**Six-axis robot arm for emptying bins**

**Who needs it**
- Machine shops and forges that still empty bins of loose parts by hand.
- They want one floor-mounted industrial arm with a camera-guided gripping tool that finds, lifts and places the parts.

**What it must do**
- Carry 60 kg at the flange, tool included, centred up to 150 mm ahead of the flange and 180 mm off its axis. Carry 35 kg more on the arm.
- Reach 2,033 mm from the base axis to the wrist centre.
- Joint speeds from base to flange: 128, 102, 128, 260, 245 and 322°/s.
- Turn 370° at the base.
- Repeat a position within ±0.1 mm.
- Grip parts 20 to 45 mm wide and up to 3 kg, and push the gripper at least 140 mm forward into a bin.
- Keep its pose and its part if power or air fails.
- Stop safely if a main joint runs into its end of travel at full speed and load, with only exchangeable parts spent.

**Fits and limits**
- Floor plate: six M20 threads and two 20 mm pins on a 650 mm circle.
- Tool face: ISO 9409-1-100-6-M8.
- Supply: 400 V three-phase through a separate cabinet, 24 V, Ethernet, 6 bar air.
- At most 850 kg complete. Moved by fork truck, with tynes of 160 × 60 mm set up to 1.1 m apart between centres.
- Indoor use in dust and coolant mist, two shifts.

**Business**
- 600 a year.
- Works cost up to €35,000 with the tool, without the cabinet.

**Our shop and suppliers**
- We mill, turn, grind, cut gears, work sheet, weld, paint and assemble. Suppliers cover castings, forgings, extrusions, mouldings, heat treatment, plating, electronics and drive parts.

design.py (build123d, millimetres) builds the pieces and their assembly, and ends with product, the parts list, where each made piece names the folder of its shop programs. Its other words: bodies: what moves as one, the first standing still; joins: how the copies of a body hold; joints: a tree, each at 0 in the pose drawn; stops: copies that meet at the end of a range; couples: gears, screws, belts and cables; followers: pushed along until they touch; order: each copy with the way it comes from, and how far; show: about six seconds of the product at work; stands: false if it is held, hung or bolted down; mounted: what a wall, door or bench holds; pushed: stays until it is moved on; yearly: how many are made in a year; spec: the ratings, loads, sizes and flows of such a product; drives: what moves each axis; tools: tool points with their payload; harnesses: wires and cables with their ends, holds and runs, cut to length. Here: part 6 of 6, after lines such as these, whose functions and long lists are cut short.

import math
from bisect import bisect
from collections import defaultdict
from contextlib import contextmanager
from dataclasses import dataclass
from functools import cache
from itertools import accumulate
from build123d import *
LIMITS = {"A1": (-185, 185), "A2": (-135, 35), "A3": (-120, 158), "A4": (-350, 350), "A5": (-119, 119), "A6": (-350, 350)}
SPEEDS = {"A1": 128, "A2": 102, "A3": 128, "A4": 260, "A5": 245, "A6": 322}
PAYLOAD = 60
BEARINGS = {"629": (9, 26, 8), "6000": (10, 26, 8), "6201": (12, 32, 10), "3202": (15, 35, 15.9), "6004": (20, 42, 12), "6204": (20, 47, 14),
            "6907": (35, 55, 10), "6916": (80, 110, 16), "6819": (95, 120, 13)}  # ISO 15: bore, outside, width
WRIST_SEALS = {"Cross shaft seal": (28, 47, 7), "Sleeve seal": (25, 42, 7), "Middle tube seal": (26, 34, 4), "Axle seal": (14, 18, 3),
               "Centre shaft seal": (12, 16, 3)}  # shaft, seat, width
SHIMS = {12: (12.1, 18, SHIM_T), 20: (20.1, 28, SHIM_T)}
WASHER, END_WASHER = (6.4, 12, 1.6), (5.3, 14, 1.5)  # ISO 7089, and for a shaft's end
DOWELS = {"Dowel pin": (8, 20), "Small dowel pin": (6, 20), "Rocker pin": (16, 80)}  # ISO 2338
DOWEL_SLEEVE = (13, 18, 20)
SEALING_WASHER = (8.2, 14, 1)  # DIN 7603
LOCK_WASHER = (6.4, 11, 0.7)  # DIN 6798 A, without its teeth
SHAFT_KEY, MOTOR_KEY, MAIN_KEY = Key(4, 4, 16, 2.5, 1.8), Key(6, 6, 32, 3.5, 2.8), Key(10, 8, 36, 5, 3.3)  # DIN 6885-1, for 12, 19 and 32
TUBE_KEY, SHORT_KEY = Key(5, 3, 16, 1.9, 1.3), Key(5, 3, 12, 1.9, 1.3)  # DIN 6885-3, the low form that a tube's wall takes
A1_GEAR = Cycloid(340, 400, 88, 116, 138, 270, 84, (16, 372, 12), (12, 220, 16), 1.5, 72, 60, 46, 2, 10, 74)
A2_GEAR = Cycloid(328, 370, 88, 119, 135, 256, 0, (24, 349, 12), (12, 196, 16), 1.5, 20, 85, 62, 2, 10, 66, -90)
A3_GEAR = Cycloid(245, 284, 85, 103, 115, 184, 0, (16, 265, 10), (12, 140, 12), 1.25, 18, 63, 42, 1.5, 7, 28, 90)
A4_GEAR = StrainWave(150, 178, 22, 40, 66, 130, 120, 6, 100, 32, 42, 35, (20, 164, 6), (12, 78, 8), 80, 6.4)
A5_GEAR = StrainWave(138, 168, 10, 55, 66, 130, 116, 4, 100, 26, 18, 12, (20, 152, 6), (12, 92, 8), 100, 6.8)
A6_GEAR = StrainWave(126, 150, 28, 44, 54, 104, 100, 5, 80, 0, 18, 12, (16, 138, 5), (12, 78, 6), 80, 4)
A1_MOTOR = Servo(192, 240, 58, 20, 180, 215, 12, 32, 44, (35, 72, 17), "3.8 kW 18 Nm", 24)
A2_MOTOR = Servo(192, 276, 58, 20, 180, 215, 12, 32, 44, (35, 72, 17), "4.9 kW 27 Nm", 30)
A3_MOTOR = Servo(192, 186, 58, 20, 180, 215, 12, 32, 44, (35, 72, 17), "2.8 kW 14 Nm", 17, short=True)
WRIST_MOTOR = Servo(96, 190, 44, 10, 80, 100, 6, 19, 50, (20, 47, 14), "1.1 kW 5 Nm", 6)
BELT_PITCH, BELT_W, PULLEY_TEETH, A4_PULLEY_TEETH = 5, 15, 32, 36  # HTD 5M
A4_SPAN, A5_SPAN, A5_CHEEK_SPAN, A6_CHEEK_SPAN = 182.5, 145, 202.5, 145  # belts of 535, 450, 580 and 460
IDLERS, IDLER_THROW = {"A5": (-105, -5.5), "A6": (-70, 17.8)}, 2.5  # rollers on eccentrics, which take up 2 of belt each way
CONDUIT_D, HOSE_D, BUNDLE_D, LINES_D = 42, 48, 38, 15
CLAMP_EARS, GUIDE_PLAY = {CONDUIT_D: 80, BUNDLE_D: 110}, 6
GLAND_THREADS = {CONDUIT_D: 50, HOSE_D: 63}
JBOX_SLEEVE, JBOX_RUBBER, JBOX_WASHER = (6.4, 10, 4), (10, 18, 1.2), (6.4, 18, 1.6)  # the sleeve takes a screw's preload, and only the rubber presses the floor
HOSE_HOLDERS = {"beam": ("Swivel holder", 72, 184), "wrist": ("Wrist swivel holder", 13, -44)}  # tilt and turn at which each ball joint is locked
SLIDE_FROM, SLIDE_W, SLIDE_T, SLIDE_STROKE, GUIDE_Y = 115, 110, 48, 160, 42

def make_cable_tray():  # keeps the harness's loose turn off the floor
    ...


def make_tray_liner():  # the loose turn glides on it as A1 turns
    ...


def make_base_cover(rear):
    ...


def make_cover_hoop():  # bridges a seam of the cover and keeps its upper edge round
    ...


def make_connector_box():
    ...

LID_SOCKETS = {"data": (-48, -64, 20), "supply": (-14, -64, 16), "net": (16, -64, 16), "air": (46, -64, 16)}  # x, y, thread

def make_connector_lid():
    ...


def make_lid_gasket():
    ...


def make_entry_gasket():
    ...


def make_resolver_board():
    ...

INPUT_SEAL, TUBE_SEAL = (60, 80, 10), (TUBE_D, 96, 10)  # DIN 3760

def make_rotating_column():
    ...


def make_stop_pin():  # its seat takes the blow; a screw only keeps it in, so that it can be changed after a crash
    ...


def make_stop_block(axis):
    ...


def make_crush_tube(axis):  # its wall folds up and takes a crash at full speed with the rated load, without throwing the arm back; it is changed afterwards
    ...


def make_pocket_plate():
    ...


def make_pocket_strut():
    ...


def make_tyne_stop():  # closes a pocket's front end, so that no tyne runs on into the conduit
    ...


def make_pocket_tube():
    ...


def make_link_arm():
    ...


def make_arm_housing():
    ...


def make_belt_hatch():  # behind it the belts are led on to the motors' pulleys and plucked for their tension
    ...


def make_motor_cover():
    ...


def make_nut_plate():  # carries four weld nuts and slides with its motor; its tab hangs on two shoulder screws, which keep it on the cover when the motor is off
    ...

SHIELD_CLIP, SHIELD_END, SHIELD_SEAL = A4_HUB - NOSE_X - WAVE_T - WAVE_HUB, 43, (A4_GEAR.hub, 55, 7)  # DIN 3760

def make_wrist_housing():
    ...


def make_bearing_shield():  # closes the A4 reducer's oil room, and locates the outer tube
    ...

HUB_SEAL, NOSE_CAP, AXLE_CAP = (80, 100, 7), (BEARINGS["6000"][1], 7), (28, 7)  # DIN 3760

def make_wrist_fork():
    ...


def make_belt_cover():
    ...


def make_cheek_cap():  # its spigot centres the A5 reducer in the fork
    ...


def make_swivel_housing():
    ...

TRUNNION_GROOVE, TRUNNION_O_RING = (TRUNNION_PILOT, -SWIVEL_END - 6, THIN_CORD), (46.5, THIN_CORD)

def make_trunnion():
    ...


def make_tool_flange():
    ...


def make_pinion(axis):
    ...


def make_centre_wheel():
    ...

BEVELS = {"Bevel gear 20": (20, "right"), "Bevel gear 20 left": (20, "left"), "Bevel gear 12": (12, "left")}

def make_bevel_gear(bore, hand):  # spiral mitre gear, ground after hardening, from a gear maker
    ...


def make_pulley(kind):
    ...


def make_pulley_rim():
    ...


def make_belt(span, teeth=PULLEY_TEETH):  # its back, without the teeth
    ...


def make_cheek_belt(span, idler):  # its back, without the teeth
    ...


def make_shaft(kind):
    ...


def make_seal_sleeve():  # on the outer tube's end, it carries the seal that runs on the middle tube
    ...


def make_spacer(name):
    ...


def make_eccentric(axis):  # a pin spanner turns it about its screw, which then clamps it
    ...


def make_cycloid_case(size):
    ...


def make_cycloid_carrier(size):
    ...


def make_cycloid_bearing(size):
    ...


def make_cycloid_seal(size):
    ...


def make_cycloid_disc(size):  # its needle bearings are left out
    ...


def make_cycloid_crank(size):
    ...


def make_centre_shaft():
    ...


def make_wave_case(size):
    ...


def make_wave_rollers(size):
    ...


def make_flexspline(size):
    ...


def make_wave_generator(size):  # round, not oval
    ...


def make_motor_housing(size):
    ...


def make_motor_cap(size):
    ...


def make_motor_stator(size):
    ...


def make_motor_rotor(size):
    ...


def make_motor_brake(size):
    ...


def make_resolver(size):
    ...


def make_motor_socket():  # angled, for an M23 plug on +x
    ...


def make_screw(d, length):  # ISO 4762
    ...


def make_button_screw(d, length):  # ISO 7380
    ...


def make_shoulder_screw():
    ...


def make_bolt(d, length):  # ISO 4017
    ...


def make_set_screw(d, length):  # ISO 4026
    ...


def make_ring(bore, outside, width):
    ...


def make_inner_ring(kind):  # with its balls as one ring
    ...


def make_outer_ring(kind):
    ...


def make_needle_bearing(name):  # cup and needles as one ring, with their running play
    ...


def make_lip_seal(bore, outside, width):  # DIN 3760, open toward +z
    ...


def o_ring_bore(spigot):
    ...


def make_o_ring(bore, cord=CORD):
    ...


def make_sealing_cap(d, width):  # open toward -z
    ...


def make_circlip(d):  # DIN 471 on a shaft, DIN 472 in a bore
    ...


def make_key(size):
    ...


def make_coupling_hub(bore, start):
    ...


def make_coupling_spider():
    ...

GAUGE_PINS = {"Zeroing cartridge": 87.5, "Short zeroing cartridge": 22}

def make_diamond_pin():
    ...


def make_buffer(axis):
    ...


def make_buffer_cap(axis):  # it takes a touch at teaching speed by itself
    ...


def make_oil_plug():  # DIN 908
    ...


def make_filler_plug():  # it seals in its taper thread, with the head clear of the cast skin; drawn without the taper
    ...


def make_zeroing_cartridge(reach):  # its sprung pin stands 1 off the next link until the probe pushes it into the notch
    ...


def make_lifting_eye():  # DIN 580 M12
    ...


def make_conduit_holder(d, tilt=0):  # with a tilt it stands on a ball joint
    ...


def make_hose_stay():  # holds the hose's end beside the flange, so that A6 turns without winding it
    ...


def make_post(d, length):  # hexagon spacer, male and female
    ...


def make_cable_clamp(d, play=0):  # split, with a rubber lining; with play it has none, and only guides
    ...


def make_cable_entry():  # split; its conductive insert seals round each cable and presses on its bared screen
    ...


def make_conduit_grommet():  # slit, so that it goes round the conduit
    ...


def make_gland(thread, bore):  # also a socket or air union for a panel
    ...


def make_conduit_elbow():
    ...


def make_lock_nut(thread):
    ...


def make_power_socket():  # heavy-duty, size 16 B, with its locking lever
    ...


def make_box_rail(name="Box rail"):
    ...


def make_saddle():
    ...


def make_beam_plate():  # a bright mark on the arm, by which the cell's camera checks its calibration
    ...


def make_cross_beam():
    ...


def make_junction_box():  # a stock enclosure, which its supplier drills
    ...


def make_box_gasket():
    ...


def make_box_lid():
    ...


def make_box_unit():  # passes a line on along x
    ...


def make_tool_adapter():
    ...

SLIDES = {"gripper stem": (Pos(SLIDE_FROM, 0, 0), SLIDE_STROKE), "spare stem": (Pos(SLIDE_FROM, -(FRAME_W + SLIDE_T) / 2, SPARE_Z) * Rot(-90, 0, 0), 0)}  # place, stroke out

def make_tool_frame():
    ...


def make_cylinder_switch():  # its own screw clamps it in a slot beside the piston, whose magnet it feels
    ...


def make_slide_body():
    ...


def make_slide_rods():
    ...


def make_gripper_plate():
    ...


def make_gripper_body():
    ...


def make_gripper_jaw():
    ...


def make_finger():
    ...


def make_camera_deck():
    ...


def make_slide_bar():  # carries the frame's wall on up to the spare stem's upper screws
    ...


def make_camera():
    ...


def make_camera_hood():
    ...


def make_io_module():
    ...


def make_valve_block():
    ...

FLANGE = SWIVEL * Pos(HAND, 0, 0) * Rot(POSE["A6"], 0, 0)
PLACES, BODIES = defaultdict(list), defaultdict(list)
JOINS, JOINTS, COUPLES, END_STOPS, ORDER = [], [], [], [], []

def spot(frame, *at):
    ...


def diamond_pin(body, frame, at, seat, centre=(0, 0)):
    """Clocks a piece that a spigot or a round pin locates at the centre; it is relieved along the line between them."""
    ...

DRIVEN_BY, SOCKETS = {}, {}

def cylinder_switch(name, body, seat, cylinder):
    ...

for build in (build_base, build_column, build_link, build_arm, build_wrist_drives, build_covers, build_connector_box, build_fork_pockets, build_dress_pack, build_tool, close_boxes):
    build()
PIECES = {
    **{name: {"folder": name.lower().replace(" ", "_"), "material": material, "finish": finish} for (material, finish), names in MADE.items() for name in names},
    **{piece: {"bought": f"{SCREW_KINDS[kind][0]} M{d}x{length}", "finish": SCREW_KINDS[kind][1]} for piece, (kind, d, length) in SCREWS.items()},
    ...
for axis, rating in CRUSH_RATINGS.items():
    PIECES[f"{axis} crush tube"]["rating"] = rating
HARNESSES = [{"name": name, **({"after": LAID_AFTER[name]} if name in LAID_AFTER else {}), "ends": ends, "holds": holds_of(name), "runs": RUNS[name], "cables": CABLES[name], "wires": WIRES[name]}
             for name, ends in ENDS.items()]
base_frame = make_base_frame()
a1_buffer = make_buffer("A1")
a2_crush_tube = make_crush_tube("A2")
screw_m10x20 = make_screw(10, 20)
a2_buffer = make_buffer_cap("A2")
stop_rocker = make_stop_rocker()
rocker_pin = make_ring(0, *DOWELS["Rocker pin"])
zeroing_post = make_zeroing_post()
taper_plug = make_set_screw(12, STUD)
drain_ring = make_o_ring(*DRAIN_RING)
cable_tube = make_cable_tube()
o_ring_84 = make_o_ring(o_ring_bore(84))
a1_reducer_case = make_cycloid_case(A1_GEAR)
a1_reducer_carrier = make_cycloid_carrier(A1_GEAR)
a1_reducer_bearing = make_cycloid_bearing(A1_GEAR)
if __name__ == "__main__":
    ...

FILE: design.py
    a1_reducer_seal = make_cycloid_seal(A1_GEAR)
    a1_reducer_crank = make_cycloid_crank(A1_GEAR)
    a1_reducer_disc = make_cycloid_disc(A1_GEAR)
    a1_reducer_centre_shaft = make_centre_shaft()
    a1_reducer_centre_bearing = make_ring(*BEARINGS["6819"])
    o_ring_340 = make_o_ring(o_ring_bore(340))
    centre_wheel = make_centre_wheel()
    screw_m8x35 = make_screw(8, 35)
    inner_ring_6819 = make_inner_ring("6819")
    outer_ring_6819 = make_outer_ring("6819")
    rotating_column = make_rotating_column()
    stop_pin = make_stop_pin()
    screw_m12x130 = make_screw(12, 130)
    screw_m12x45 = make_screw(12, 45)
    screw_m16x50 = make_screw(16, 50)
    tray_liner = make_tray_liner()
    button_screw_m6x12 = make_button_screw(6, 12)
    cable_tray = make_cable_tray()
    button_screw_m6x10 = make_button_screw(6, 10)
    tube_seal = make_lip_seal(*TUBE_SEAL)
    cable_clamp_38 = make_cable_clamp(BUNDLE_D)
    screw_m6x16 = make_screw(6, 16)
    serrated_lock_washer = make_ring(*LOCK_WASHER)
    earth_screw_m6x10 = make_screw(6, 10)
    cable_clamp_42 = make_cable_clamp(CONDUIT_D)
    input_seal = make_lip_seal(*INPUT_SEAL)
    a1_motor_housing = make_motor_housing(A1_MOTOR)
    a1_motor_cap = make_motor_cap(A1_MOTOR)
    a1_motor_stator = make_motor_stator(A1_MOTOR)
    a1_motor_brake = make_motor_brake(A1_MOTOR)
    a1_motor_resolver = make_resolver(A1_MOTOR)
    a1_motor_bearing = make_ring(*A1_MOTOR.bearing)
    a1_motor_socket = make_motor_socket()
    a1_motor_rotor = make_motor_rotor(A1_MOTOR)
    a1_pinion = make_pinion("A1")
    sealing_washer = make_ring(*SEALING_WASHER)
    screw_m8x65 = make_screw(8, 65)
    screw_m12x35 = make_screw(12, 35)
    oil_plug = make_oil_plug()
    short_zeroing_cartridge = make_zeroing_cartridge(GAUGE_PINS["Short zeroing cartridge"])
    lifting_eye = make_lifting_eye()
    dowel_sleeve = make_ring(*DOWEL_SLEEVE)
    a2_stop_block = make_stop_block("A2")
    painted_screw_m12x130 = make_screw(12, 130)
    a2_reducer_case = make_cycloid_case(A2_GEAR)
    a2_reducer_carrier = make_cycloid_carrier(A2_GEAR)
    a2_reducer_bearing = make_cycloid_bearing(A2_GEAR)
    a2_reducer_seal = make_cycloid_seal(A2_GEAR)
    a2_reducer_crank = make_cycloid_crank(A2_GEAR)
    a2_reducer_disc = make_cycloid_disc(A2_GEAR)
    o_ring_328 = make_o_ring(o_ring_bore(328))
    painted_screw_m12x50 = make_screw(12, 50)
    a2_motor_housing = make_motor_housing(A2_MOTOR)
    a2_motor_cap = make_motor_cap(A2_MOTOR)
    a2_motor_stator = make_motor_stator(A2_MOTOR)
    a2_motor_brake = make_motor_brake(A2_MOTOR)
    a2_motor_resolver = make_resolver(A2_MOTOR)
    a2_motor_bearing = make_ring(*A2_MOTOR.bearing)
    a2_motor_socket = make_motor_socket()
    a2_motor_rotor = make_motor_rotor(A2_MOTOR)
    a2_pinion = make_pinion("A2")
    link_arm = make_link_arm()
    screw_m16x45 = make_screw(16, 45)
    zeroing_cartridge = make_zeroing_cartridge(GAUGE_PINS["Zeroing cartridge"])
    arm_housing = make_arm_housing()
    a3_reducer_case = make_cycloid_case(A3_GEAR)
    a3_reducer_carrier = make_cycloid_carrier(A3_GEAR)
    a3_reducer_bearing = make_cycloid_bearing(A3_GEAR)
    a3_reducer_seal = make_cycloid_seal(A3_GEAR)
    a3_reducer_crank = make_cycloid_crank(A3_GEAR)
    a3_reducer_disc = make_cycloid_disc(A3_GEAR)
    o_ring_245 = make_o_ring(o_ring_bore(245))
    painted_screw_m10x35 = make_screw(10, 35)
    a3_motor_housing = make_motor_housing(A3_MOTOR)
    a3_motor_cap = make_motor_cap(A3_MOTOR)
    a3_motor_stator = make_motor_stator(A3_MOTOR)
    a3_motor_brake = make_motor_brake(A3_MOTOR)
    a3_motor_resolver = make_resolver(A3_MOTOR)
    a3_motor_bearing = make_ring(*A3_MOTOR.bearing)
    a3_motor_socket = make_motor_socket()
    a3_motor_rotor = make_motor_rotor(A3_MOTOR)
    a3_pinion = make_pinion("A3")
    screw_m8x140 = make_screw(8, 140)
    screw_m12x40 = make_screw(12, 40)
    a3_stop_block = make_stop_block("A3")
    painted_screw_m12x110 = make_screw(12, 110)
    a3_crush_tube = make_crush_tube("A3")
    a3_buffer = make_buffer_cap("A3")
    post_m8x70 = make_post(8, 70)
    conduit_holder_42 = make_conduit_holder(CONDUIT_D)
    post_m6x110 = make_post(6, 110)
    cable_guide = make_cable_clamp(CONDUIT_D, GUIDE_PLAY)
    post_m8x60 = make_post(8, 60)
    conduit_grommet = make_conduit_grommet()
    dowel_pin = make_ring(0, *DOWELS["Dowel pin"])
    filler_plug = make_filler_plug()
    wrist_fork = make_wrist_fork()
    middle_drive_tube = make_shaft("middle")
    middle_tube_tail = make_shaft("tail")
    centre_shaft_seal = make_lip_seal(*WRIST_SEALS["Centre shaft seal"])
    sealed_needle_bearing = make_needle_bearing("Sealed needle bearing")
    needle_bearing = make_needle_bearing("Needle bearing")
    inner_ring_6204 = make_inner_ring("6204")
    outer_ring_6204 = make_outer_ring("6204")
    a5_gear_spacer = make_spacer("A5 gear spacer")
    shim_20 = make_ring(*SHIMS[20])
    key_5 = make_key(TUBE_KEY)
    bevel_gear_20 = make_bevel_gear(*BEVELS["Bevel gear 20"])
    bevel_gear_20_left = make_bevel_gear(*BEVELS["Bevel gear 20 left"])
    set_screw_m4x6 = make_set_screw(4, 6)
    centre_drive_shaft = make_shaft("centre")
    circlip_12 = make_circlip(12)
    shim_12 = make_ring(*SHIMS[12])
    key_4 = make_key(SHAFT_KEY)
    bevel_gear_12 = make_bevel_gear(*BEVELS["Bevel gear 12"])
    set_screw_m4x10 = make_set_screw(4, 10)
    inner_ring_6000 = make_inner_ring("6000")
    outer_ring_6000 = make_outer_ring("6000")
    circlip_10 = make_circlip(10)
    circlip_26 = make_circlip(26)
    sealing_cap = make_sealing_cap(*NOSE_CAP)
    small_dowel_pin = make_ring(0, *DOWELS["Small dowel pin"])
    wrist_housing = make_wrist_housing()
    a4_reducer_case = make_wave_case(A4_GEAR)
    a4_reducer_rollers = make_wave_rollers(A4_GEAR)
    a4_reducer_flexspline = make_flexspline(A4_GEAR)
    o_ring_130 = make_o_ring(o_ring_bore(130))
    painted_screw_m6x30 = make_screw(6, 30)
    screw_m8x40 = make_screw(8, 40)
    bearing_shield = make_bearing_shield()
    o_ring_100 = make_o_ring(o_ring_bore(100))
    outer_drive_tube = make_shaft("outer")
    inner_ring_6907 = make_inner_ring("6907")
    outer_ring_6907 = make_outer_ring("6907")
    circlip_55 = make_circlip(55)
    shield_seal = make_lip_seal(*SHIELD_SEAL)
    a4_reducer_wave_generator = make_wave_generator(A4_GEAR)
    circlip_35 = make_circlip(35)
    seal_sleeve = make_seal_sleeve()
    middle_tube_seal = make_lip_seal(*WRIST_SEALS["Middle tube seal"])
    screw_m5x20 = make_screw(5, 20)
    a5_buffer = make_buffer("A5")
    swivel_housing = make_swivel_housing()
    a6_input_shaft = make_shaft("A6 input")
    inner_ring_6201 = make_inner_ring("6201")
    outer_ring_6201 = make_outer_ring("6201")
    a6_gear_spacer = make_spacer("A6 gear spacer")
    circlip_32 = make_circlip(32)
    a6_reducer_wave_generator = make_wave_generator(A6_GEAR)
    end_washer = make_ring(*END_WASHER)
    screw_m5x12 = make_screw(5, 12)
    a6_reducer_case = make_wave_case(A6_GEAR)
    a6_reducer_rollers = make_wave_rollers(A6_GEAR)
    a6_reducer_flexspline = make_flexspline(A6_GEAR)
    o_ring_104 = make_o_ring(o_ring_bore(104))
    painted_screw_m5x25 = make_screw(5, 25)
    a5_reducer_case = make_wave_case(A5_GEAR)
    a5_reducer_rollers = make_wave_rollers(A5_GEAR)
    a5_reducer_flexspline = make_flexspline(A5_GEAR)
    a5_reducer_wave_generator = make_wave_generator(A5_GEAR)
    painted_screw_m6x55 = make_screw(6, 55)
    hub_seal = make_lip_seal(*HUB_SEAL)
    trunnion = make_trunnion()
    o_ring_50 = make_o_ring(*TRUNNION_O_RING)
    inner_ring_6916 = make_inner_ring("6916")
    outer_ring_6916 = make_outer_ring("6916")
    a6_sleeve = make_shaft("sleeve")
    axle_seal = make_lip_seal(*WRIST_SEALS["Axle seal"])
    sleeve_seal = make_lip_seal(*WRIST_SEALS["Sleeve seal"])
    inner_ring_6004 = make_inner_ring("6004")
    outer_ring_6004 = make_outer_ring("6004")
    circlip_42 = make_circlip(42)
    short_key_5 = make_key(SHORT_KEY)
    screw_m5x30 = make_screw(5, 30)
    a6_cross_shaft = make_shaft("A6 cross")
    cross_shaft_seal = make_lip_seal(*WRIST_SEALS["Cross shaft seal"])
    circlip_47 = make_circlip(47)
    shaft_pulley = make_pulley("shaft")
    sleeve_pulley = make_pulley("sleeve")
    circlip_20 = make_circlip(20)
    belt_460 = make_cheek_belt(A6_CHEEK_SPAN, IDLERS["A6"])
    pulley_rim = make_pulley_rim()
    a6_eccentric = make_eccentric("A6")
    inner_ring_3202 = make_inner_ring("3202")
    outer_ring_3202 = make_outer_ring("3202")
    button_screw_m6x30 = make_button_screw(6, 30)
    a5_cross_shaft = make_shaft("A5 cross")
    pulley_spacer = make_spacer("Pulley spacer")
    a5_input_shaft = make_shaft("A5 input")
    generator_spacer = make_spacer("Generator spacer")
    inner_ring_629 = make_inner_ring("629")
    outer_ring_629 = make_outer_ring("629")
    axle_sealing_cap = make_sealing_cap(*AXLE_CAP)
    cheek_cap = make_cheek_cap()
    painted_screw_m8x35 = make_screw(8, 35)
    axle_pulley = make_pulley("axle")
    belt_580 = make_cheek_belt(A5_CHEEK_SPAN, IDLERS["A5"])
    a5_eccentric = make_eccentric("A5")
    button_screw_m6x55 = make_button_screw(6, 55)
    belt_cover = make_belt_cover()
    button_screw_m4x6 = make_button_screw(4, 6)
    diamond_pin = make_diamond_pin()
    washer_m6 = make_ring(*WASHER)
    painted_screw_m6x35 = make_screw(6, 35)
    plated_screw_m5x25 = make_screw(5, 25)
    tube_pulley = make_pulley("tube")
    belt_535 = make_belt(A4_SPAN, A4_PULLEY_TEETH)
    belt_450 = make_belt(A5_SPAN)
    shaft_coupling = make_coupling_hub(12, 30)
    coupling_spider = make_coupling_spider()
    motor_cover = make_motor_cover()
    wrist_motor_housing = make_motor_housing(WRIST_MOTOR)
    wrist_motor_cap = make_motor_cap(WRIST_MOTOR)
    wrist_motor_stator = make_motor_stator(WRIST_MOTOR)
    wrist_motor_brake = make_motor_brake(WRIST_MOTOR)
    wrist_motor_resolver = make_resolver(WRIST_MOTOR)
    wrist_motor_bearing = make_ring(*WRIST_MOTOR.bearing)
    wrist_motor_socket = make_motor_socket()
    wrist_motor_rotor = make_motor_rotor(WRIST_MOTOR)
    motor_pulley = make_pulley("motor")
    set_screw_m4x8 = make_set_screw(4, 8)
    nut_plate = make_nut_plate()
    weld_nut = make_lock_nut(6)
    shoulder_screw = make_shoulder_screw()
    screw_m6x35 = make_screw(6, 35)
    screw_m6x65 = make_screw(6, 65)
    painted_screw_m6x20 = make_screw(6, 20)
    motor_coupling = make_coupling_hub(WRIST_MOTOR.shaft, 30)
    screw_m6x25 = make_screw(6, 25)
    belt_hatch = make_belt_hatch()
    button_screw_m4x8 = make_button_screw(4, 8)
    tool_flange = make_tool_flange()
    front_cover = make_base_cover(False)
    cover_hoop = make_cover_hoop()
    rear_cover = make_base_cover(True)
    connector_box = make_connector_box()
    entry_gasket = make_entry_gasket()
    emc_cable_entry = make_cable_entry()
    earth_screw_m6x16 = make_screw(6, 16)
    screw_m8x25 = make_screw(8, 25)
    power_socket = make_power_socket()
    screw_m4x12 = make_screw(4, 12)
    lid_gasket = make_lid_gasket()
    pocket_plate = make_pocket_plate()

    pocket_strut = make_pocket_strut()
    pocket_tube = make_pocket_tube()
    tyne_stop = make_tyne_stop()
    bolt_m16x40 = make_bolt(16, 40)
    post_m8x40 = make_post(8, 40)
    short_rail = make_box_rail("Short rail")
    beam_plate = make_beam_plate()
    saddle = make_saddle()
    cross_beam = make_cross_beam()
    screw_m8x90 = make_screw(8, 90)
    swivel_holder = make_conduit_holder(HOSE_D, HOSE_HOLDERS["beam"][1])
    box_rail = make_box_rail()
    screw_m8x50 = make_screw(8, 50)
    junction_box = make_junction_box()
    terminal_block = make_box_unit()
    button_screw_m4x12 = make_button_screw(4, 12)
    network_coupler = make_box_unit()
    air_manifold = make_box_unit()
    conduit_elbow = make_conduit_elbow()
    lock_nut_m50 = make_lock_nut(50)
    hose_gland = make_gland(GLAND_THREADS[HOSE_D], HOSE_D)
    lock_nut_m63 = make_lock_nut(63)
    box_sleeve = make_ring(*JBOX_SLEEVE)
    box_sealing_ring = make_ring(*JBOX_RUBBER)
    wide_washer_m6 = make_ring(*JBOX_WASHER)
    tool_adapter = make_tool_adapter()
    tool_frame = make_tool_frame()
    slide_body = make_slide_body()
    slide_rods = make_slide_rods()
    screw_m6x50 = make_screw(6, 50)
    cylinder_switch = make_cylinder_switch()
    gripper_plate = make_gripper_plate()
    gripper_body = make_gripper_body()
    gripper_jaw = make_gripper_jaw()
    screw_m6x40 = make_screw(6, 40)
    finger = make_finger()
    valve_block = make_valve_block()
    io_module = make_io_module()
    screw_m4x30 = make_screw(4, 30)
    camera_deck = make_camera_deck()
    camera = make_camera()
    screw_m5x16 = make_screw(5, 16)
    slide_bar = make_slide_bar()
    screw_m5x40 = make_screw(5, 40)
    hose_stay = make_hose_stay()
    conduit_holder_15 = make_conduit_holder(LINES_D)
    wrist_swivel_holder = make_conduit_holder(HOSE_D, HOSE_HOLDERS["wrist"][1])
    painted_screw_m5x30 = make_screw(5, 30)
    camera_hood = make_camera_hood()
    box_gasket = make_box_gasket()
    box_lid = make_box_lid()
    connector_lid = make_connector_lid()
    data_socket = make_gland(LID_SOCKETS["data"][2], 15)
    lock_nut_m20 = make_lock_nut(20)
    supply_socket = make_gland(LID_SOCKETS["supply"][2], 11)
    lock_nut_m16 = make_lock_nut(16)
    net_socket = make_gland(LID_SOCKETS["net"][2], 11)
    air_socket = make_gland(LID_SOCKETS["air"][2], 8)
    post_m3x8 = make_post(3, 8)
    resolver_board = make_resolver_board()
    screw_m3x6 = make_screw(3, 6)
    assembly = Compound(children=[
        *[place * rotating_column for place in PLACES["Rotating column"]],  # Rotating column
        *[place * a1_buffer for place in PLACES["A1 buffer"]],  # A1 buffer
        *[place * a2_crush_tube for place in PLACES["A2 crush tube"]],  # A2 crush tube
        *[place * screw_m10x20 for place in PLACES["Screw M10x20"]],  # Screw M10x20
        *[place * a2_buffer for place in PLACES["A2 buffer"]],  # A2 buffer
        *[place * stop_rocker for place in PLACES["Stop rocker"]],  # Stop rocker
        *[place * rocker_pin for place in PLACES["Rocker pin"]],  # Rocker pin
        *[place * zeroing_post for place in PLACES["Zeroing post"]],  # Zeroing post
        *[place * taper_plug for place in PLACES["Taper plug"]],  # Taper plug
        *[place * drain_ring for place in PLACES["Drain ring"]],  # Drain ring
        *[place * cable_tube for place in PLACES["Cable tube"]],  # Cable tube
        *[place * o_ring_84 for place in PLACES["O-ring 84"]],  # O-ring 84
        *[place * a1_reducer_case for place in PLACES["A1 reducer case"]],  # A1 reducer case
        *[place * a1_reducer_carrier for place in PLACES["A1 reducer carrier"]],  # A1 reducer carrier
        *[place * a1_reducer_bearing for place in PLACES["A1 reducer bearing"]],  # A1 reducer bearing
        *[place * a1_reducer_seal for place in PLACES["A1 reducer seal"]],  # A1 reducer seal
        *[place * a1_reducer_crank for place in PLACES["A1 reducer crank"]],  # A1 reducer crank
        *[place * a1_reducer_disc for place in PLACES["A1 reducer disc"]],  # A1 reducer disc
        *[place * a1_reducer_centre_shaft for place in PLACES["A1 reducer centre shaft"]],  # A1 reducer centre shaft
        *[place * a1_reducer_centre_bearing for place in PLACES["A1 reducer centre bearing"]],  # A1 reducer centre bearing
        *[place * o_ring_340 for place in PLACES["O-ring 340"]],  # O-ring 340
        *[place * centre_wheel for place in PLACES["Centre wheel"]],  # Centre wheel
        *[place * screw_m8x35 for place in PLACES["Screw M8x35"]],  # Screw M8x35
        *[place * inner_ring_6819 for place in PLACES["Inner ring 6819"]],  # Inner ring 6819
        *[place * outer_ring_6819 for place in PLACES["Outer ring 6819"]],  # Outer ring 6819
        *[place * stop_pin for place in PLACES["Stop pin"]],  # Stop pin
        *[place * screw_m12x130 for place in PLACES["Screw M12x130"]],  # Screw M12x130
        *[place * screw_m12x45 for place in PLACES["Screw M12x45"]],  # Screw M12x45
        *[place * screw_m16x50 for place in PLACES["Screw M16x50"]],  # Screw M16x50
        *[place * tray_liner for place in PLACES["Tray liner"]],  # Tray liner
        *[place * button_screw_m6x12 for place in PLACES["Button screw M6x12"]],  # Button screw M6x12
        *[place * cable_tray for place in PLACES["Cable tray"]],  # Cable tray
        *[place * button_screw_m6x10 for place in PLACES["Button screw M6x10"]],  # Button screw M6x10
        *[place * tube_seal for place in PLACES["Tube seal"]],  # Tube seal
        *[place * cable_clamp_38 for place in PLACES["Cable clamp 38"]],  # Cable clamp 38
        *[place * screw_m6x16 for place in PLACES["Screw M6x16"]],  # Screw M6x16
        *[place * serrated_lock_washer for place in PLACES["Serrated lock washer"]],  # Serrated lock washer
        *[place * earth_screw_m6x10 for place in PLACES["Earth screw M6x10"]],  # Earth screw M6x10
        *[place * cable_clamp_42 for place in PLACES["Cable clamp 42"]],  # Cable clamp 42
        *[place * input_seal for place in PLACES["Input seal"]],  # Input seal
        *[place * a1_motor_housing for place in PLACES["A1 motor housing"]],  # A1 motor housing
        *[place * a1_motor_cap for place in PLACES["A1 motor cap"]],  # A1 motor cap
        *[place * a1_motor_stator for place in PLACES["A1 motor stator"]],  # A1 motor stator
        *[place * a1_motor_brake for place in PLACES["A1 motor brake"]],  # A1 motor brake
        *[place * a1_motor_resolver for place in PLACES["A1 motor resolver"]],  # A1 motor resolver
        *[place * a1_motor_bearing for place in PLACES["A1 motor bearing"]],  # A1 motor bearing
        *[place * a1_motor_socket for place in PLACES["A1 motor socket"]],  # A1 motor socket
        *[place * a1_motor_rotor for place in PLACES["A1 motor rotor"]],  # A1 motor rotor
        *[place * a1_pinion for place in PLACES["A1 pinion"]],  # A1 pinion
        *[place * sealing_washer for place in PLACES["Sealing washer"]],  # Sealing washer
        *[place * screw_m8x65 for place in PLACES["Screw M8x65"]],  # Screw M8x65
        *[place * screw_m12x35 for place in PLACES["Screw M12x35"]],  # Screw M12x35
        *[place * oil_plug for place in PLACES["Oil plug"]],  # Oil plug
        *[place * short_zeroing_cartridge for place in PLACES["Short zeroing cartridge"]],  # Short zeroing cartridge
        *[place * lifting_eye for place in PLACES["Lifting eye"]],  # Lifting eye
        *[place * dowel_sleeve for place in PLACES["Dowel sleeve"]],  # Dowel sleeve
        *[place * a2_stop_block for place in PLACES["A2 stop block"]],  # A2 stop block
        *[place * painted_screw_m12x130 for place in PLACES["Painted screw M12x130"]],  # Painted screw M12x130
        *[place * a2_reducer_case for place in PLACES["A2 reducer case"]],  # A2 reducer case
        *[place * a2_reducer_carrier for place in PLACES["A2 reducer carrier"]],  # A2 reducer carrier
        *[place * a2_reducer_bearing for place in PLACES["A2 reducer bearing"]],  # A2 reducer bearing
        *[place * a2_reducer_seal for place in PLACES["A2 reducer seal"]],  # A2 reducer seal
        *[place * a2_reducer_crank for place in PLACES["A2 reducer crank"]],  # A2 reducer crank
        *[place * a2_reducer_disc for place in PLACES["A2 reducer disc"]],  # A2 reducer disc
        *[place * o_ring_328 for place in PLACES["O-ring 328"]],  # O-ring 328
        *[place * painted_screw_m12x50 for place in PLACES["Painted screw M12x50"]],  # Painted screw M12x50
        *[place * a2_motor_housing for place in PLACES["A2 motor housing"]],  # A2 motor housing
        *[place * a2_motor_cap for place in PLACES["A2 motor cap"]],  # A2 motor cap
        *[place * a2_motor_stator for place in PLACES["A2 motor stator"]],  # A2 motor stator
        *[place * a2_motor_brake for place in PLACES["A2 motor brake"]],  # A2 motor brake
        *[place * a2_motor_resolver for place in PLACES["A2 motor resolver"]],  # A2 motor resolver
        *[place * a2_motor_bearing for place in PLACES["A2 motor bearing"]],  # A2 motor bearing
        *[place * a2_motor_socket for place in PLACES["A2 motor socket"]],  # A2 motor socket
        *[place * a2_motor_rotor for place in PLACES["A2 motor rotor"]],  # A2 motor rotor
        *[place * a2_pinion for place in PLACES["A2 pinion"]],  # A2 pinion
        *[place * screw_m16x45 for place in PLACES["Screw M16x45"]],  # Screw M16x45
        *[place * zeroing_cartridge for place in PLACES["Zeroing cartridge"]],  # Zeroing cartridge
        *[place * a3_reducer_case for place in PLACES["A3 reducer case"]],  # A3 reducer case
        *[place * a3_reducer_carrier for place in PLACES["A3 reducer carrier"]],  # A3 reducer carrier
        *[place * a3_reducer_bearing for place in PLACES["A3 reducer bearing"]],  # A3 reducer bearing
        *[place * a3_reducer_seal for place in PLACES["A3 reducer seal"]],  # A3 reducer seal
        *[place * a3_reducer_crank for place in PLACES["A3 reducer crank"]],  # A3 reducer crank
        *[place * a3_reducer_disc for place in PLACES["A3 reducer disc"]],  # A3 reducer disc
        *[place * o_ring_245 for place in PLACES["O-ring 245"]],  # O-ring 245
        *[place * painted_screw_m10x35 for place in PLACES["Painted screw M10x35"]],  # Painted screw M10x35
        *[place * a3_motor_housing for place in PLACES["A3 motor housing"]],  # A3 motor housing
        *[place * a3_motor_cap for place in PLACES["A3 motor cap"]],  # A3 motor cap
        *[place * a3_motor_stator for place in PLACES["A3 motor stator"]],  # A3 motor stator
        *[place * a3_motor_brake for place in PLACES["A3 motor brake"]],  # A3 motor brake
        *[place * a3_motor_resolver for place in PLACES["A3 motor resolver"]],  # A3 motor resolver
        *[place * a3_motor_bearing for place in PLACES["A3 motor bearing"]],  # A3 motor bearing
        *[place * a3_motor_socket for place in PLACES["A3 motor socket"]],  # A3 motor socket
        *[place * a3_motor_rotor for place in PLACES["A3 motor rotor"]],  # A3 motor rotor
        *[place * a3_pinion for place in PLACES["A3 pinion"]],  # A3 pinion
        *[place * screw_m8x140 for place in PLACES["Screw M8x140"]],  # Screw M8x140
        *[place * screw_m12x40 for place in PLACES["Screw M12x40"]],  # Screw M12x40
        *[place * a3_stop_block for place in PLACES["A3 stop block"]],  # A3 stop block
        *[place * painted_screw_m12x110 for place in PLACES["Painted screw M12x110"]],  # Painted screw M12x110
        *[place * a3_crush_tube for place in PLACES["A3 crush tube"]],  # A3 crush tube
        *[place * a3_buffer for place in PLACES["A3 buffer"]],  # A3 buffer
        *[place * post_m8x70 for place in PLACES["Post M8x70"]],  # Post M8x70
        *[place * conduit_holder_42 for place in PLACES["Conduit holder 42"]],  # Conduit holder 42
        *[place * post_m6x110 for place in PLACES["Post M6x110"]],  # Post M6x110
        *[place * cable_guide for place in PLACES["Cable guide"]],  # Cable guide
        *[place * post_m8x60 for place in PLACES["Post M8x60"]],  # Post M8x60
        *[place * conduit_grommet for place in PLACES["Conduit grommet"]],  # Conduit grommet
        *[place * dowel_pin for place in PLACES["Dowel pin"]],  # Dowel pin
        *[place * filler_plug for place in PLACES["Filler plug"]],  # Filler plug
        *[place * wrist_fork for place in PLACES["Wrist fork"]],  # Wrist fork
        *[place * middle_drive_tube for place in PLACES["Middle drive tube"]],  # Middle drive tube
        *[place * middle_tube_tail for place in PLACES["Middle tube tail"]],  # Middle tube tail
        *[place * centre_shaft_seal for place in PLACES["Centre shaft seal"]],  # Centre shaft seal
        *[place * sealed_needle_bearing for place in PLACES["Sealed needle bearing"]],  # Sealed needle bearing
        *[place * needle_bearing for place in PLACES["Needle bearing"]],  # Needle bearing
        *[place * inner_ring_6204 for place in PLACES["Inner ring 6204"]],  # Inner ring 6204
        *[place * outer_ring_6204 for place in PLACES["Outer ring 6204"]],  # Outer ring 6204
        *[place * a5_gear_spacer for place in PLACES["A5 gear spacer"]],  # A5 gear spacer
        *[place * shim_20 for place in PLACES["Shim 20"]],  # Shim 20
        *[place * key_5 for place in PLACES["Key 5"]],  # Key 5
        *[place * bevel_gear_20 for place in PLACES["Bevel gear 20"]],  # Bevel gear 20
        *[place * bevel_gear_20_left for place in PLACES["Bevel gear 20 left"]],  # Bevel gear 20 left
        *[place * set_screw_m4x6 for place in PLACES["Set screw M4x6"]],  # Set screw M4x6
        *[place * centre_drive_shaft for place in PLACES["Centre drive shaft"]],  # Centre drive shaft
        *[place * circlip_12 for place in PLACES["Circlip 12"]],  # Circlip 12
        *[place * shim_12 for place in PLACES["Shim 12"]],  # Shim 12
        *[place * key_4 for place in PLACES["Key 4"]],  # Key 4
        *[place * bevel_gear_12 for place in PLACES["Bevel gear 12"]],  # Bevel gear 12
        *[place * set_screw_m4x10 for place in PLACES["Set screw M4x10"]],  # Set screw M4x10
        *[place * inner_ring_6000 for place in PLACES["Inner ring 6000"]],  # Inner ring 6000
        *[place * outer_ring_6000 for place in PLACES["Outer ring 6000"]],  # Outer ring 6000
        *[place * circlip_10 for place in PLACES["Circlip 10"]],  # Circlip 10
        *[place * circlip_26 for place in PLACES["Circlip 26"]],  # Circlip 26
        *[place * sealing_cap for place in PLACES["Sealing cap"]],  # Sealing cap
        *[place * small_dowel_pin for place in PLACES["Small dowel pin"]],  # Small dowel pin
        *[place * wrist_housing for place in PLACES["Wrist housing"]],  # Wrist housing
        *[place * a4_reducer_case for place in PLACES["A4 reducer case"]],  # A4 reducer case
        *[place * a4_reducer_rollers for place in PLACES["A4 reducer rollers"]],  # A4 reducer rollers
        *[place * a4_reducer_flexspline for place in PLACES["A4 reducer flexspline"]],  # A4 reducer flexspline
        *[place * o_ring_130 for place in PLACES["O-ring 130"]],  # O-ring 130
        *[place * painted_screw_m6x30 for place in PLACES["Painted screw M6x30"]],  # Painted screw M6x30
        *[place * screw_m8x40 for place in PLACES["Screw M8x40"]],  # Screw M8x40
        *[place * bearing_shield for place in PLACES["Bearing shield"]],  # Bearing shield
        *[place * o_ring_100 for place in PLACES["O-ring 100"]],  # O-ring 100
        *[place * outer_drive_tube for place in PLACES["Outer drive tube"]],  # Outer drive tube
        *[place * inner_ring_6907 for place in PLACES["Inner ring 6907"]],  # Inner ring 6907
        *[place * outer_ring_6907 for place in PLACES["Outer ring 6907"]],  # Outer ring 6907
        *[place * circlip_55 for place in PLACES["Circlip 55"]],  # Circlip 55
        *[place * shield_seal for place in PLACES["Shield seal"]],  # Shield seal
        *[place * a4_reducer_wave_generator for place in PLACES["A4 reducer wave generator"]],  # A4 reducer wave generator
        *[place * circlip_35 for place in PLACES["Circlip 35"]],  # Circlip 35
        *[place * seal_sleeve for place in PLACES["Seal sleeve"]],  # Seal sleeve
        *[place * middle_tube_seal for place in PLACES["Middle tube seal"]],  # Middle tube seal
        *[place * screw_m5x20 for place in PLACES["Screw M5x20"]],  # Screw M5x20
        *[place * a5_buffer for place in PLACES["A5 buffer"]],  # A5 buffer
        *[place * swivel_housing for place in PLACES["Swivel housing"]],  # Swivel housing
        *[place * a6_input_shaft for place in PLACES["A6 input shaft"]],  # A6 input shaft
        *[place * inner_ring_6201 for place in PLACES["Inner ring 6201"]],  # Inner ring 6201
        *[place * outer_ring_6201 for place in PLACES["Outer ring 6201"]],  # Outer ring 6201
        *[place * a6_gear_spacer for place in PLACES["A6 gear spacer"]],  # A6 gear spacer
        *[place * circlip_32 for place in PLACES["Circlip 32"]],  # Circlip 32
        *[place * a6_reducer_wave_generator for place in PLACES["A6 reducer wave generator"]],  # A6 reducer wave generator
        *[place * end_washer for place in PLACES["End washer"]],  # End washer
        *[place * screw_m5x12 for place in PLACES["Screw M5x12"]],  # Screw M5x12
        *[place * a6_reducer_case for place in PLACES["A6 reducer case"]],  # A6 reducer case
        *[place * a6_reducer_rollers for place in PLACES["A6 reducer rollers"]],  # A6 reducer rollers
        *[place * a6_reducer_flexspline for place in PLACES["A6 reducer flexspline"]],  # A6 reducer flexspline
        *[place * o_ring_104 for place in PLACES["O-ring 104"]],  # O-ring 104
        *[place * painted_screw_m5x25 for place in PLACES["Painted screw M5x25"]],  # Painted screw M5x25
        *[place * a5_reducer_case for place in PLACES["A5 reducer case"]],  # A5 reducer case
        *[place * a5_reducer_rollers for place in PLACES["A5 reducer rollers"]],  # A5 reducer rollers
        *[place * a5_reducer_flexspline for place in PLACES["A5 reducer flexspline"]],  # A5 reducer flexspline
        *[place * a5_reducer_wave_generator for place in PLACES["A5 reducer wave generator"]],  # A5 reducer wave generator
        *[place * painted_screw_m6x55 for place in PLACES["Painted screw M6x55"]],  # Painted screw M6x55
        *[place * hub_seal for place in PLACES["Hub seal"]],  # Hub seal
        *[place * trunnion for place in PLACES["Trunnion"]],  # Trunnion
        *[place * o_ring_50 for place in PLACES["O-ring 50"]],  # O-ring 50
        *[place * inner_ring_6916 for place in PLACES["Inner ring 6916"]],  # Inner ring 6916
        *[place * outer_ring_6916 for place in PLACES["Outer ring 6916"]],  # Outer ring 6916
        *[place * a6_sleeve for place in PLACES["A6 sleeve"]],  # A6 sleeve
        *[place * axle_seal for place in PLACES["Axle seal"]],  # Axle seal
        *[place * sleeve_seal for place in PLACES["Sleeve seal"]],  # Sleeve seal
        *[place * inner_ring_6004 for place in PLACES["Inner ring 6004"]],  # Inner ring 6004
        *[place * outer_ring_6004 for place in PLACES["Outer ring 6004"]],  # Outer ring 6004
        *[place * circlip_42 for place in PLACES["Circlip 42"]],  # Circlip 42
        *[place * short_key_5 for place in PLACES["Short key 5"]],  # Short key 5
        *[place * screw_m5x30 for place in PLACES["Screw M5x30"]],  # Screw M5x30
        *[place * a6_cross_shaft for place in PLACES["A6 cross shaft"]],  # A6 cross shaft
        *[place * cross_shaft_seal for place in PLACES["Cross shaft seal"]],  # Cross shaft seal
        *[place * circlip_47 for place in PLACES["Circlip 47"]],  # Circlip 47
        *[place * shaft_pulley for place in PLACES["Shaft pulley"]],  # Shaft pulley
        *[place * sleeve_pulley for place in PLACES["Sleeve pulley"]],  # Sleeve pulley
        *[place * circlip_20 for place in PLACES["Circlip 20"]],  # Circlip 20
        *[place * belt_460 for place in PLACES["Belt 460"]],  # Belt 460
        *[place * pulley_rim for place in PLACES["Pulley rim"]],  # Pulley rim
        *[place * a6_eccentric for place in PLACES["A6 eccentric"]],  # A6 eccentric
        *[place * inner_ring_3202 for place in PLACES["Inner ring 3202"]],  # Inner ring 3202
        *[place * outer_ring_3202 for place in PLACES["Outer ring 3202"]],  # Outer ring 3202
        *[place * button_screw_m6x30 for place in PLACES["Button screw M6x30"]],  # Button screw M6x30
        *[place * a5_cross_shaft for place in PLACES["A5 cross shaft"]],  # A5 cross shaft
        *[place * pulley_spacer for place in PLACES["Pulley spacer"]],  # Pulley spacer
        *[place * a5_input_shaft for place in PLACES["A5 input shaft"]],  # A5 input shaft
        *[place * generator_spacer for place in PLACES["Generator spacer"]],  # Generator spacer
        *[place * inner_ring_629 for place in PLACES["Inner ring 629"]],  # Inner ring 629
        *[place * outer_ring_629 for place in PLACES["Outer ring 629"]],  # Outer ring 629
        *[place * axle_sealing_cap for place in PLACES["Axle sealing cap"]],  # Axle sealing cap
        *[place * cheek_cap for place in PLACES["Cheek cap"]],  # Cheek cap
        *[place * painted_screw_m8x35 for place in PLACES["Painted screw M8x35"]],  # Painted screw M8x35
        *[place * axle_pulley for place in PLACES["Axle pulley"]],  # Axle pulley
        *[place * belt_580 for place in PLACES["Belt 580"]],  # Belt 580
        *[place * a5_eccentric for place in PLACES["A5 eccentric"]],  # A5 eccentric
        *[place * button_screw_m6x55 for place in PLACES["Button screw M6x55"]],  # Button screw M6x55
        *[place * link_arm for place in PLACES["Link arm"]],  # Link arm
        *[place * belt_cover for place in PLACES["Belt cover"]],  # Belt cover
        *[place * button_screw_m4x6 for place in PLACES["Button screw M4x6"]],  # Button screw M4x6
        *[place * diamond_pin for place in PLACES["Diamond pin"]],  # Diamond pin
        *[place * washer_m6 for place in PLACES["Washer M6"]],  # Washer M6
        *[place * painted_screw_m6x35 for place in PLACES["Painted screw M6x35"]],  # Painted screw M6x35
        *[place * plated_screw_m5x25 for place in PLACES["Plated screw M5x25"]],  # Plated screw M5x25
        *[place * tube_pulley for place in PLACES["Tube pulley"]],  # Tube pulley
        *[place * belt_535 for place in PLACES["Belt 535"]],  # Belt 535
        *[place * belt_450 for place in PLACES["Belt 450"]],  # Belt 450
        *[place * shaft_coupling for place in PLACES["Shaft coupling"]],  # Shaft coupling
        *[place * coupling_spider for place in PLACES["Coupling spider"]],  # Coupling spider
        *[place * motor_cover for place in PLACES["Motor cover"]],  # Motor cover
        *[place * wrist_motor_housing for place in PLACES["Wrist motor housing"]],  # Wrist motor housing
        *[place * wrist_motor_cap for place in PLACES["Wrist motor cap"]],  # Wrist motor cap
        *[place * wrist_motor_stator for place in PLACES["Wrist motor stator"]],  # Wrist motor stator
        *[place * wrist_motor_brake for place in PLACES["Wrist motor brake"]],  # Wrist motor brake
        *[place * wrist_motor_resolver for place in PLACES["Wrist motor resolver"]],  # Wrist motor resolver
        *[place * wrist_motor_bearing for place in PLACES["Wrist motor bearing"]],  # Wrist motor bearing
        *[place * wrist_motor_socket for place in PLACES["Wrist motor socket"]],  # Wrist motor socket
        *[place * wrist_motor_rotor for place in PLACES["Wrist motor rotor"]],  # Wrist motor rotor
        *[place * motor_pulley for place in PLACES["Motor pulley"]],  # Motor pulley
        *[place * set_screw_m4x8 for place in PLACES["Set screw M4x8"]],  # Set screw M4x8
        *[place * nut_plate for place in PLACES["Nut plate"]],  # Nut plate
        *[place * weld_nut for place in PLACES["Weld nut"]],  # Weld nut
        *[place * shoulder_screw for place in PLACES["Shoulder screw"]],  # Shoulder screw
        *[place * screw_m6x35 for place in PLACES["Screw M6x35"]],  # Screw M6x35
        *[place * screw_m6x65 for place in PLACES["Screw M6x65"]],  # Screw M6x65
        *[place * painted_screw_m6x20 for place in PLACES["Painted screw M6x20"]],  # Painted screw M6x20
        *[place * motor_coupling for place in PLACES["Motor coupling"]],  # Motor coupling
        *[place * screw_m6x25 for place in PLACES["Screw M6x25"]],  # Screw M6x25
        *[place * belt_hatch for place in PLACES["Belt hatch"]],  # Belt hatch
        *[place * button_screw_m4x8 for place in PLACES["Button screw M4x8"]],  # Button screw M4x8
        *[place * tool_flange for place in PLACES["Tool flange"]],  # Tool flange
        *[place * front_cover for place in PLACES["Front cover"]],  # Front cover
        *[place * cover_hoop for place in PLACES["Cover hoop"]],  # Cover hoop
        *[place * rear_cover for place in PLACES["Rear cover"]],  # Rear cover
        *[place * connector_box for place in PLACES["Connector box"]],  # Connector box
        *[place * entry_gasket for place in PLACES["Entry gasket"]],  # Entry gasket
        *[place * emc_cable_entry for place in PLACES["EMC cable entry"]],  # EMC cable entry
        *[place * earth_screw_m6x16 for place in PLACES["Earth screw M6x16"]],  # Earth screw M6x16
        *[place * screw_m8x25 for place in PLACES["Screw M8x25"]],  # Screw M8x25
        *[place * power_socket for place in PLACES["Power socket"]],  # Power socket
        *[place * screw_m4x12 for place in PLACES["Screw M4x12"]],  # Screw M4x12
        *[place * lid_gasket for place in PLACES["Lid gasket"]],  # Lid gasket
        *[place * pocket_plate for place in PLACES["Pocket plate"]],  # Pocket plate
        *[place * pocket_strut for place in PLACES["Pocket strut"]],  # Pocket strut
        *[place * pocket_tube for place in PLACES["Pocket tube"]],  # Pocket tube
        *[place * tyne_stop for place in PLACES["Tyne stop"]],  # Tyne stop
        *[place * bolt_m16x40 for place in PLACES["Bolt M16x40"]],  # Bolt M16x40
        *[place * post_m8x40 for place in PLACES["Post M8x40"]],  # Post M8x40
        *[place * short_rail for place in PLACES["Short rail"]],  # Short rail
        *[place * beam_plate for place in PLACES["Beam plate"]],  # Beam plate
        *[place * saddle for place in PLACES["Saddle"]],  # Saddle
        *[place * cross_beam for place in PLACES["Cross beam"]],  # Cross beam
        *[place * screw_m8x90 for place in PLACES["Screw M8x90"]],  # Screw M8x90
        *[place * swivel_holder for place in PLACES["Swivel holder"]],  # Swivel holder
        *[place * box_rail for place in PLACES["Box rail"]],  # Box rail
        *[place * screw_m8x50 for place in PLACES["Screw M8x50"]],  # Screw M8x50
        *[place * junction_box for place in PLACES["Junction box"]],  # Junction box
        *[place * terminal_block for place in PLACES["Terminal block"]],  # Terminal block
        *[place * button_screw_m4x12 for place in PLACES["Button screw M4x12"]],  # Button screw M4x12
        *[place * network_coupler for place in PLACES["Network coupler"]],  # Network coupler
        *[place * air_manifold for place in PLACES["Air manifold"]],  # Air manifold

        *[place * conduit_elbow for place in PLACES["Conduit elbow"]],  # Conduit elbow
        *[place * lock_nut_m50 for place in PLACES["Lock nut M50"]],  # Lock nut M50
        *[place * hose_gland for place in PLACES["Hose gland"]],  # Hose gland
        *[place * lock_nut_m63 for place in PLACES["Lock nut M63"]],  # Lock nut M63
        *[place * box_sleeve for place in PLACES["Box sleeve"]],  # Box sleeve
        *[place * box_sealing_ring for place in PLACES["Box sealing ring"]],  # Box sealing ring
        *[place * wide_washer_m6 for place in PLACES["Wide washer M6"]],  # Wide washer M6
        *[place * tool_adapter for place in PLACES["Tool adapter"]],  # Tool adapter
        *[place * tool_frame for place in PLACES["Tool frame"]],  # Tool frame
        *[place * slide_body for place in PLACES["Slide body"]],  # Slide body
        *[place * slide_rods for place in PLACES["Slide rods"]],  # Slide rods
        *[place * screw_m6x50 for place in PLACES["Screw M6x50"]],  # Screw M6x50
        *[place * cylinder_switch for place in PLACES["Cylinder switch"]],  # Cylinder switch
        *[place * gripper_plate for place in PLACES["Gripper plate"]],  # Gripper plate
        *[place * gripper_body for place in PLACES["Gripper body"]],  # Gripper body
        *[place * gripper_jaw for place in PLACES["Gripper jaw"]],  # Gripper jaw
        *[place * screw_m6x40 for place in PLACES["Screw M6x40"]],  # Screw M6x40
        *[place * finger for place in PLACES["Finger"]],  # Finger
        *[place * valve_block for place in PLACES["Valve block"]],  # Valve block
        *[place * io_module for place in PLACES["IO module"]],  # IO module
        *[place * screw_m4x30 for place in PLACES["Screw M4x30"]],  # Screw M4x30
        *[place * camera_deck for place in PLACES["Camera deck"]],  # Camera deck
        *[place * camera for place in PLACES["Camera"]],  # Camera
        *[place * screw_m5x16 for place in PLACES["Screw M5x16"]],  # Screw M5x16
        *[place * slide_bar for place in PLACES["Slide bar"]],  # Slide bar
        *[place * screw_m5x40 for place in PLACES["Screw M5x40"]],  # Screw M5x40
        *[place * hose_stay for place in PLACES["Hose stay"]],  # Hose stay
        *[place * conduit_holder_15 for place in PLACES["Conduit holder 15"]],  # Conduit holder 15
        *[place * wrist_swivel_holder for place in PLACES["Wrist swivel holder"]],  # Wrist swivel holder
        *[place * painted_screw_m5x30 for place in PLACES["Painted screw M5x30"]],  # Painted screw M5x30
        *[place * camera_hood for place in PLACES["Camera hood"]],  # Camera hood
        *[place * box_gasket for place in PLACES["Box gasket"]],  # Box gasket
        *[place * box_lid for place in PLACES["Box lid"]],  # Box lid
        *[place * connector_lid for place in PLACES["Connector lid"]],  # Connector lid
        *[place * data_socket for place in PLACES["Data socket"]],  # Data socket
        *[place * lock_nut_m20 for place in PLACES["Lock nut M20"]],  # Lock nut M20
        *[place * supply_socket for place in PLACES["Supply socket"]],  # Supply socket
        *[place * lock_nut_m16 for place in PLACES["Lock nut M16"]],  # Lock nut M16
        *[place * net_socket for place in PLACES["Net socket"]],  # Net socket
        *[place * air_socket for place in PLACES["Air socket"]],  # Air socket
        *[place * post_m3x8 for place in PLACES["Post M3x8"]],  # Post M3x8
        *[place * resolver_board for place in PLACES["Resolver board"]],  # Resolver board
        *[place * screw_m3x6 for place in PLACES["Screw M3x6"]],  # Screw M3x6
        *[place * base_frame for place in PLACES["Base frame"]],  # Base frame
        *[place * arm_housing for place in PLACES["Arm housing"]],  # Arm housing
    ])

TORQUES = {"A1": (2100, 6200), "A2": (3900, 10000), "A3": (1570, 3900), "A4": (340, 850), "A5": (345, 740), "A6": (170, 400)}  # rated, peak
FORCES = {**dict.fromkeys(SLIDES, (245, 295, 500)), "left jaw": (600, 800, 100), "right jaw": (600, 800, 100)}  # at 6 bar: rated, peak, speed

product = {
    "name": "Six-axis industrial robot with bin-picking tool",
    "yearly": 600,
    "pieces": PIECES,
    "bodies": BODIES,
    "joins": JOINS,
    "joints": sorted(JOINTS, key=lambda joint: joint["name"] not in LIMITS),
    "stops": END_STOPS,
    "couples": COUPLES,
    "followers": [{"joint": "A1 stop", "between": ["Stop rocker-1", "Stop pin-1"], "pushed": True}],
    "drives": [*({"joint": axis, "by": DRIVEN_BY[axis], "rated": rated, "peak": peak, "speed": SPEEDS[axis], "brake": True,
                  **({"with": "A4"} if axis in ("A5", "A6") else {})} for axis, (rated, peak) in TORQUES.items()),  # A6's motor turns with A5 too
               *({"joint": name, "by": DRIVEN_BY[name], "rated": rated, "peak": peak, "speed": speed} for name, (rated, peak, speed) in FORCES.items())],  # one piston moves both jaws
    "tools": [{"on": "Tool flange-1", "at": spot(FLANGE), "payload_kg": PAYLOAD}],
    "harnesses": HARNESSES,
    "order": ORDER,
    "show": [{"move": {"A1": 50, "A2": 20, "A3": -25, "A4": 36, "A5": 22, "A6": -100, "gripper stem": -SLIDE_STROKE, "left jaw": 8, "right jaw": 8}, "seconds": 1.5},
             {"move": {"A2": 38, "A3": -22, "A5": 1, "gripper stem": 0}, "seconds": 1},
             {"move": {"left jaw": -8, "right jaw": -8}, "seconds": 0.4},
             {"move": {"A2": 10, "A3": -40, "A5": 47}, "seconds": 1},
             {"move": {"A1": -35, "A2": 25, "A3": -20, "A4": -10, "A5": 5, "A6": 40}, "seconds": 1.4},
             {"move": {"left jaw": 0, "right jaw": 0}, "seconds": 0.3},
             {"move": dict.fromkeys(LIMITS, 0), "seconds": 1}],
    "spec": {"grams": 770000, "mates": [["Tool flange-1", "PCD 100"]]},
    "stands": False,
    "mounted": ["Base frame-1"]}
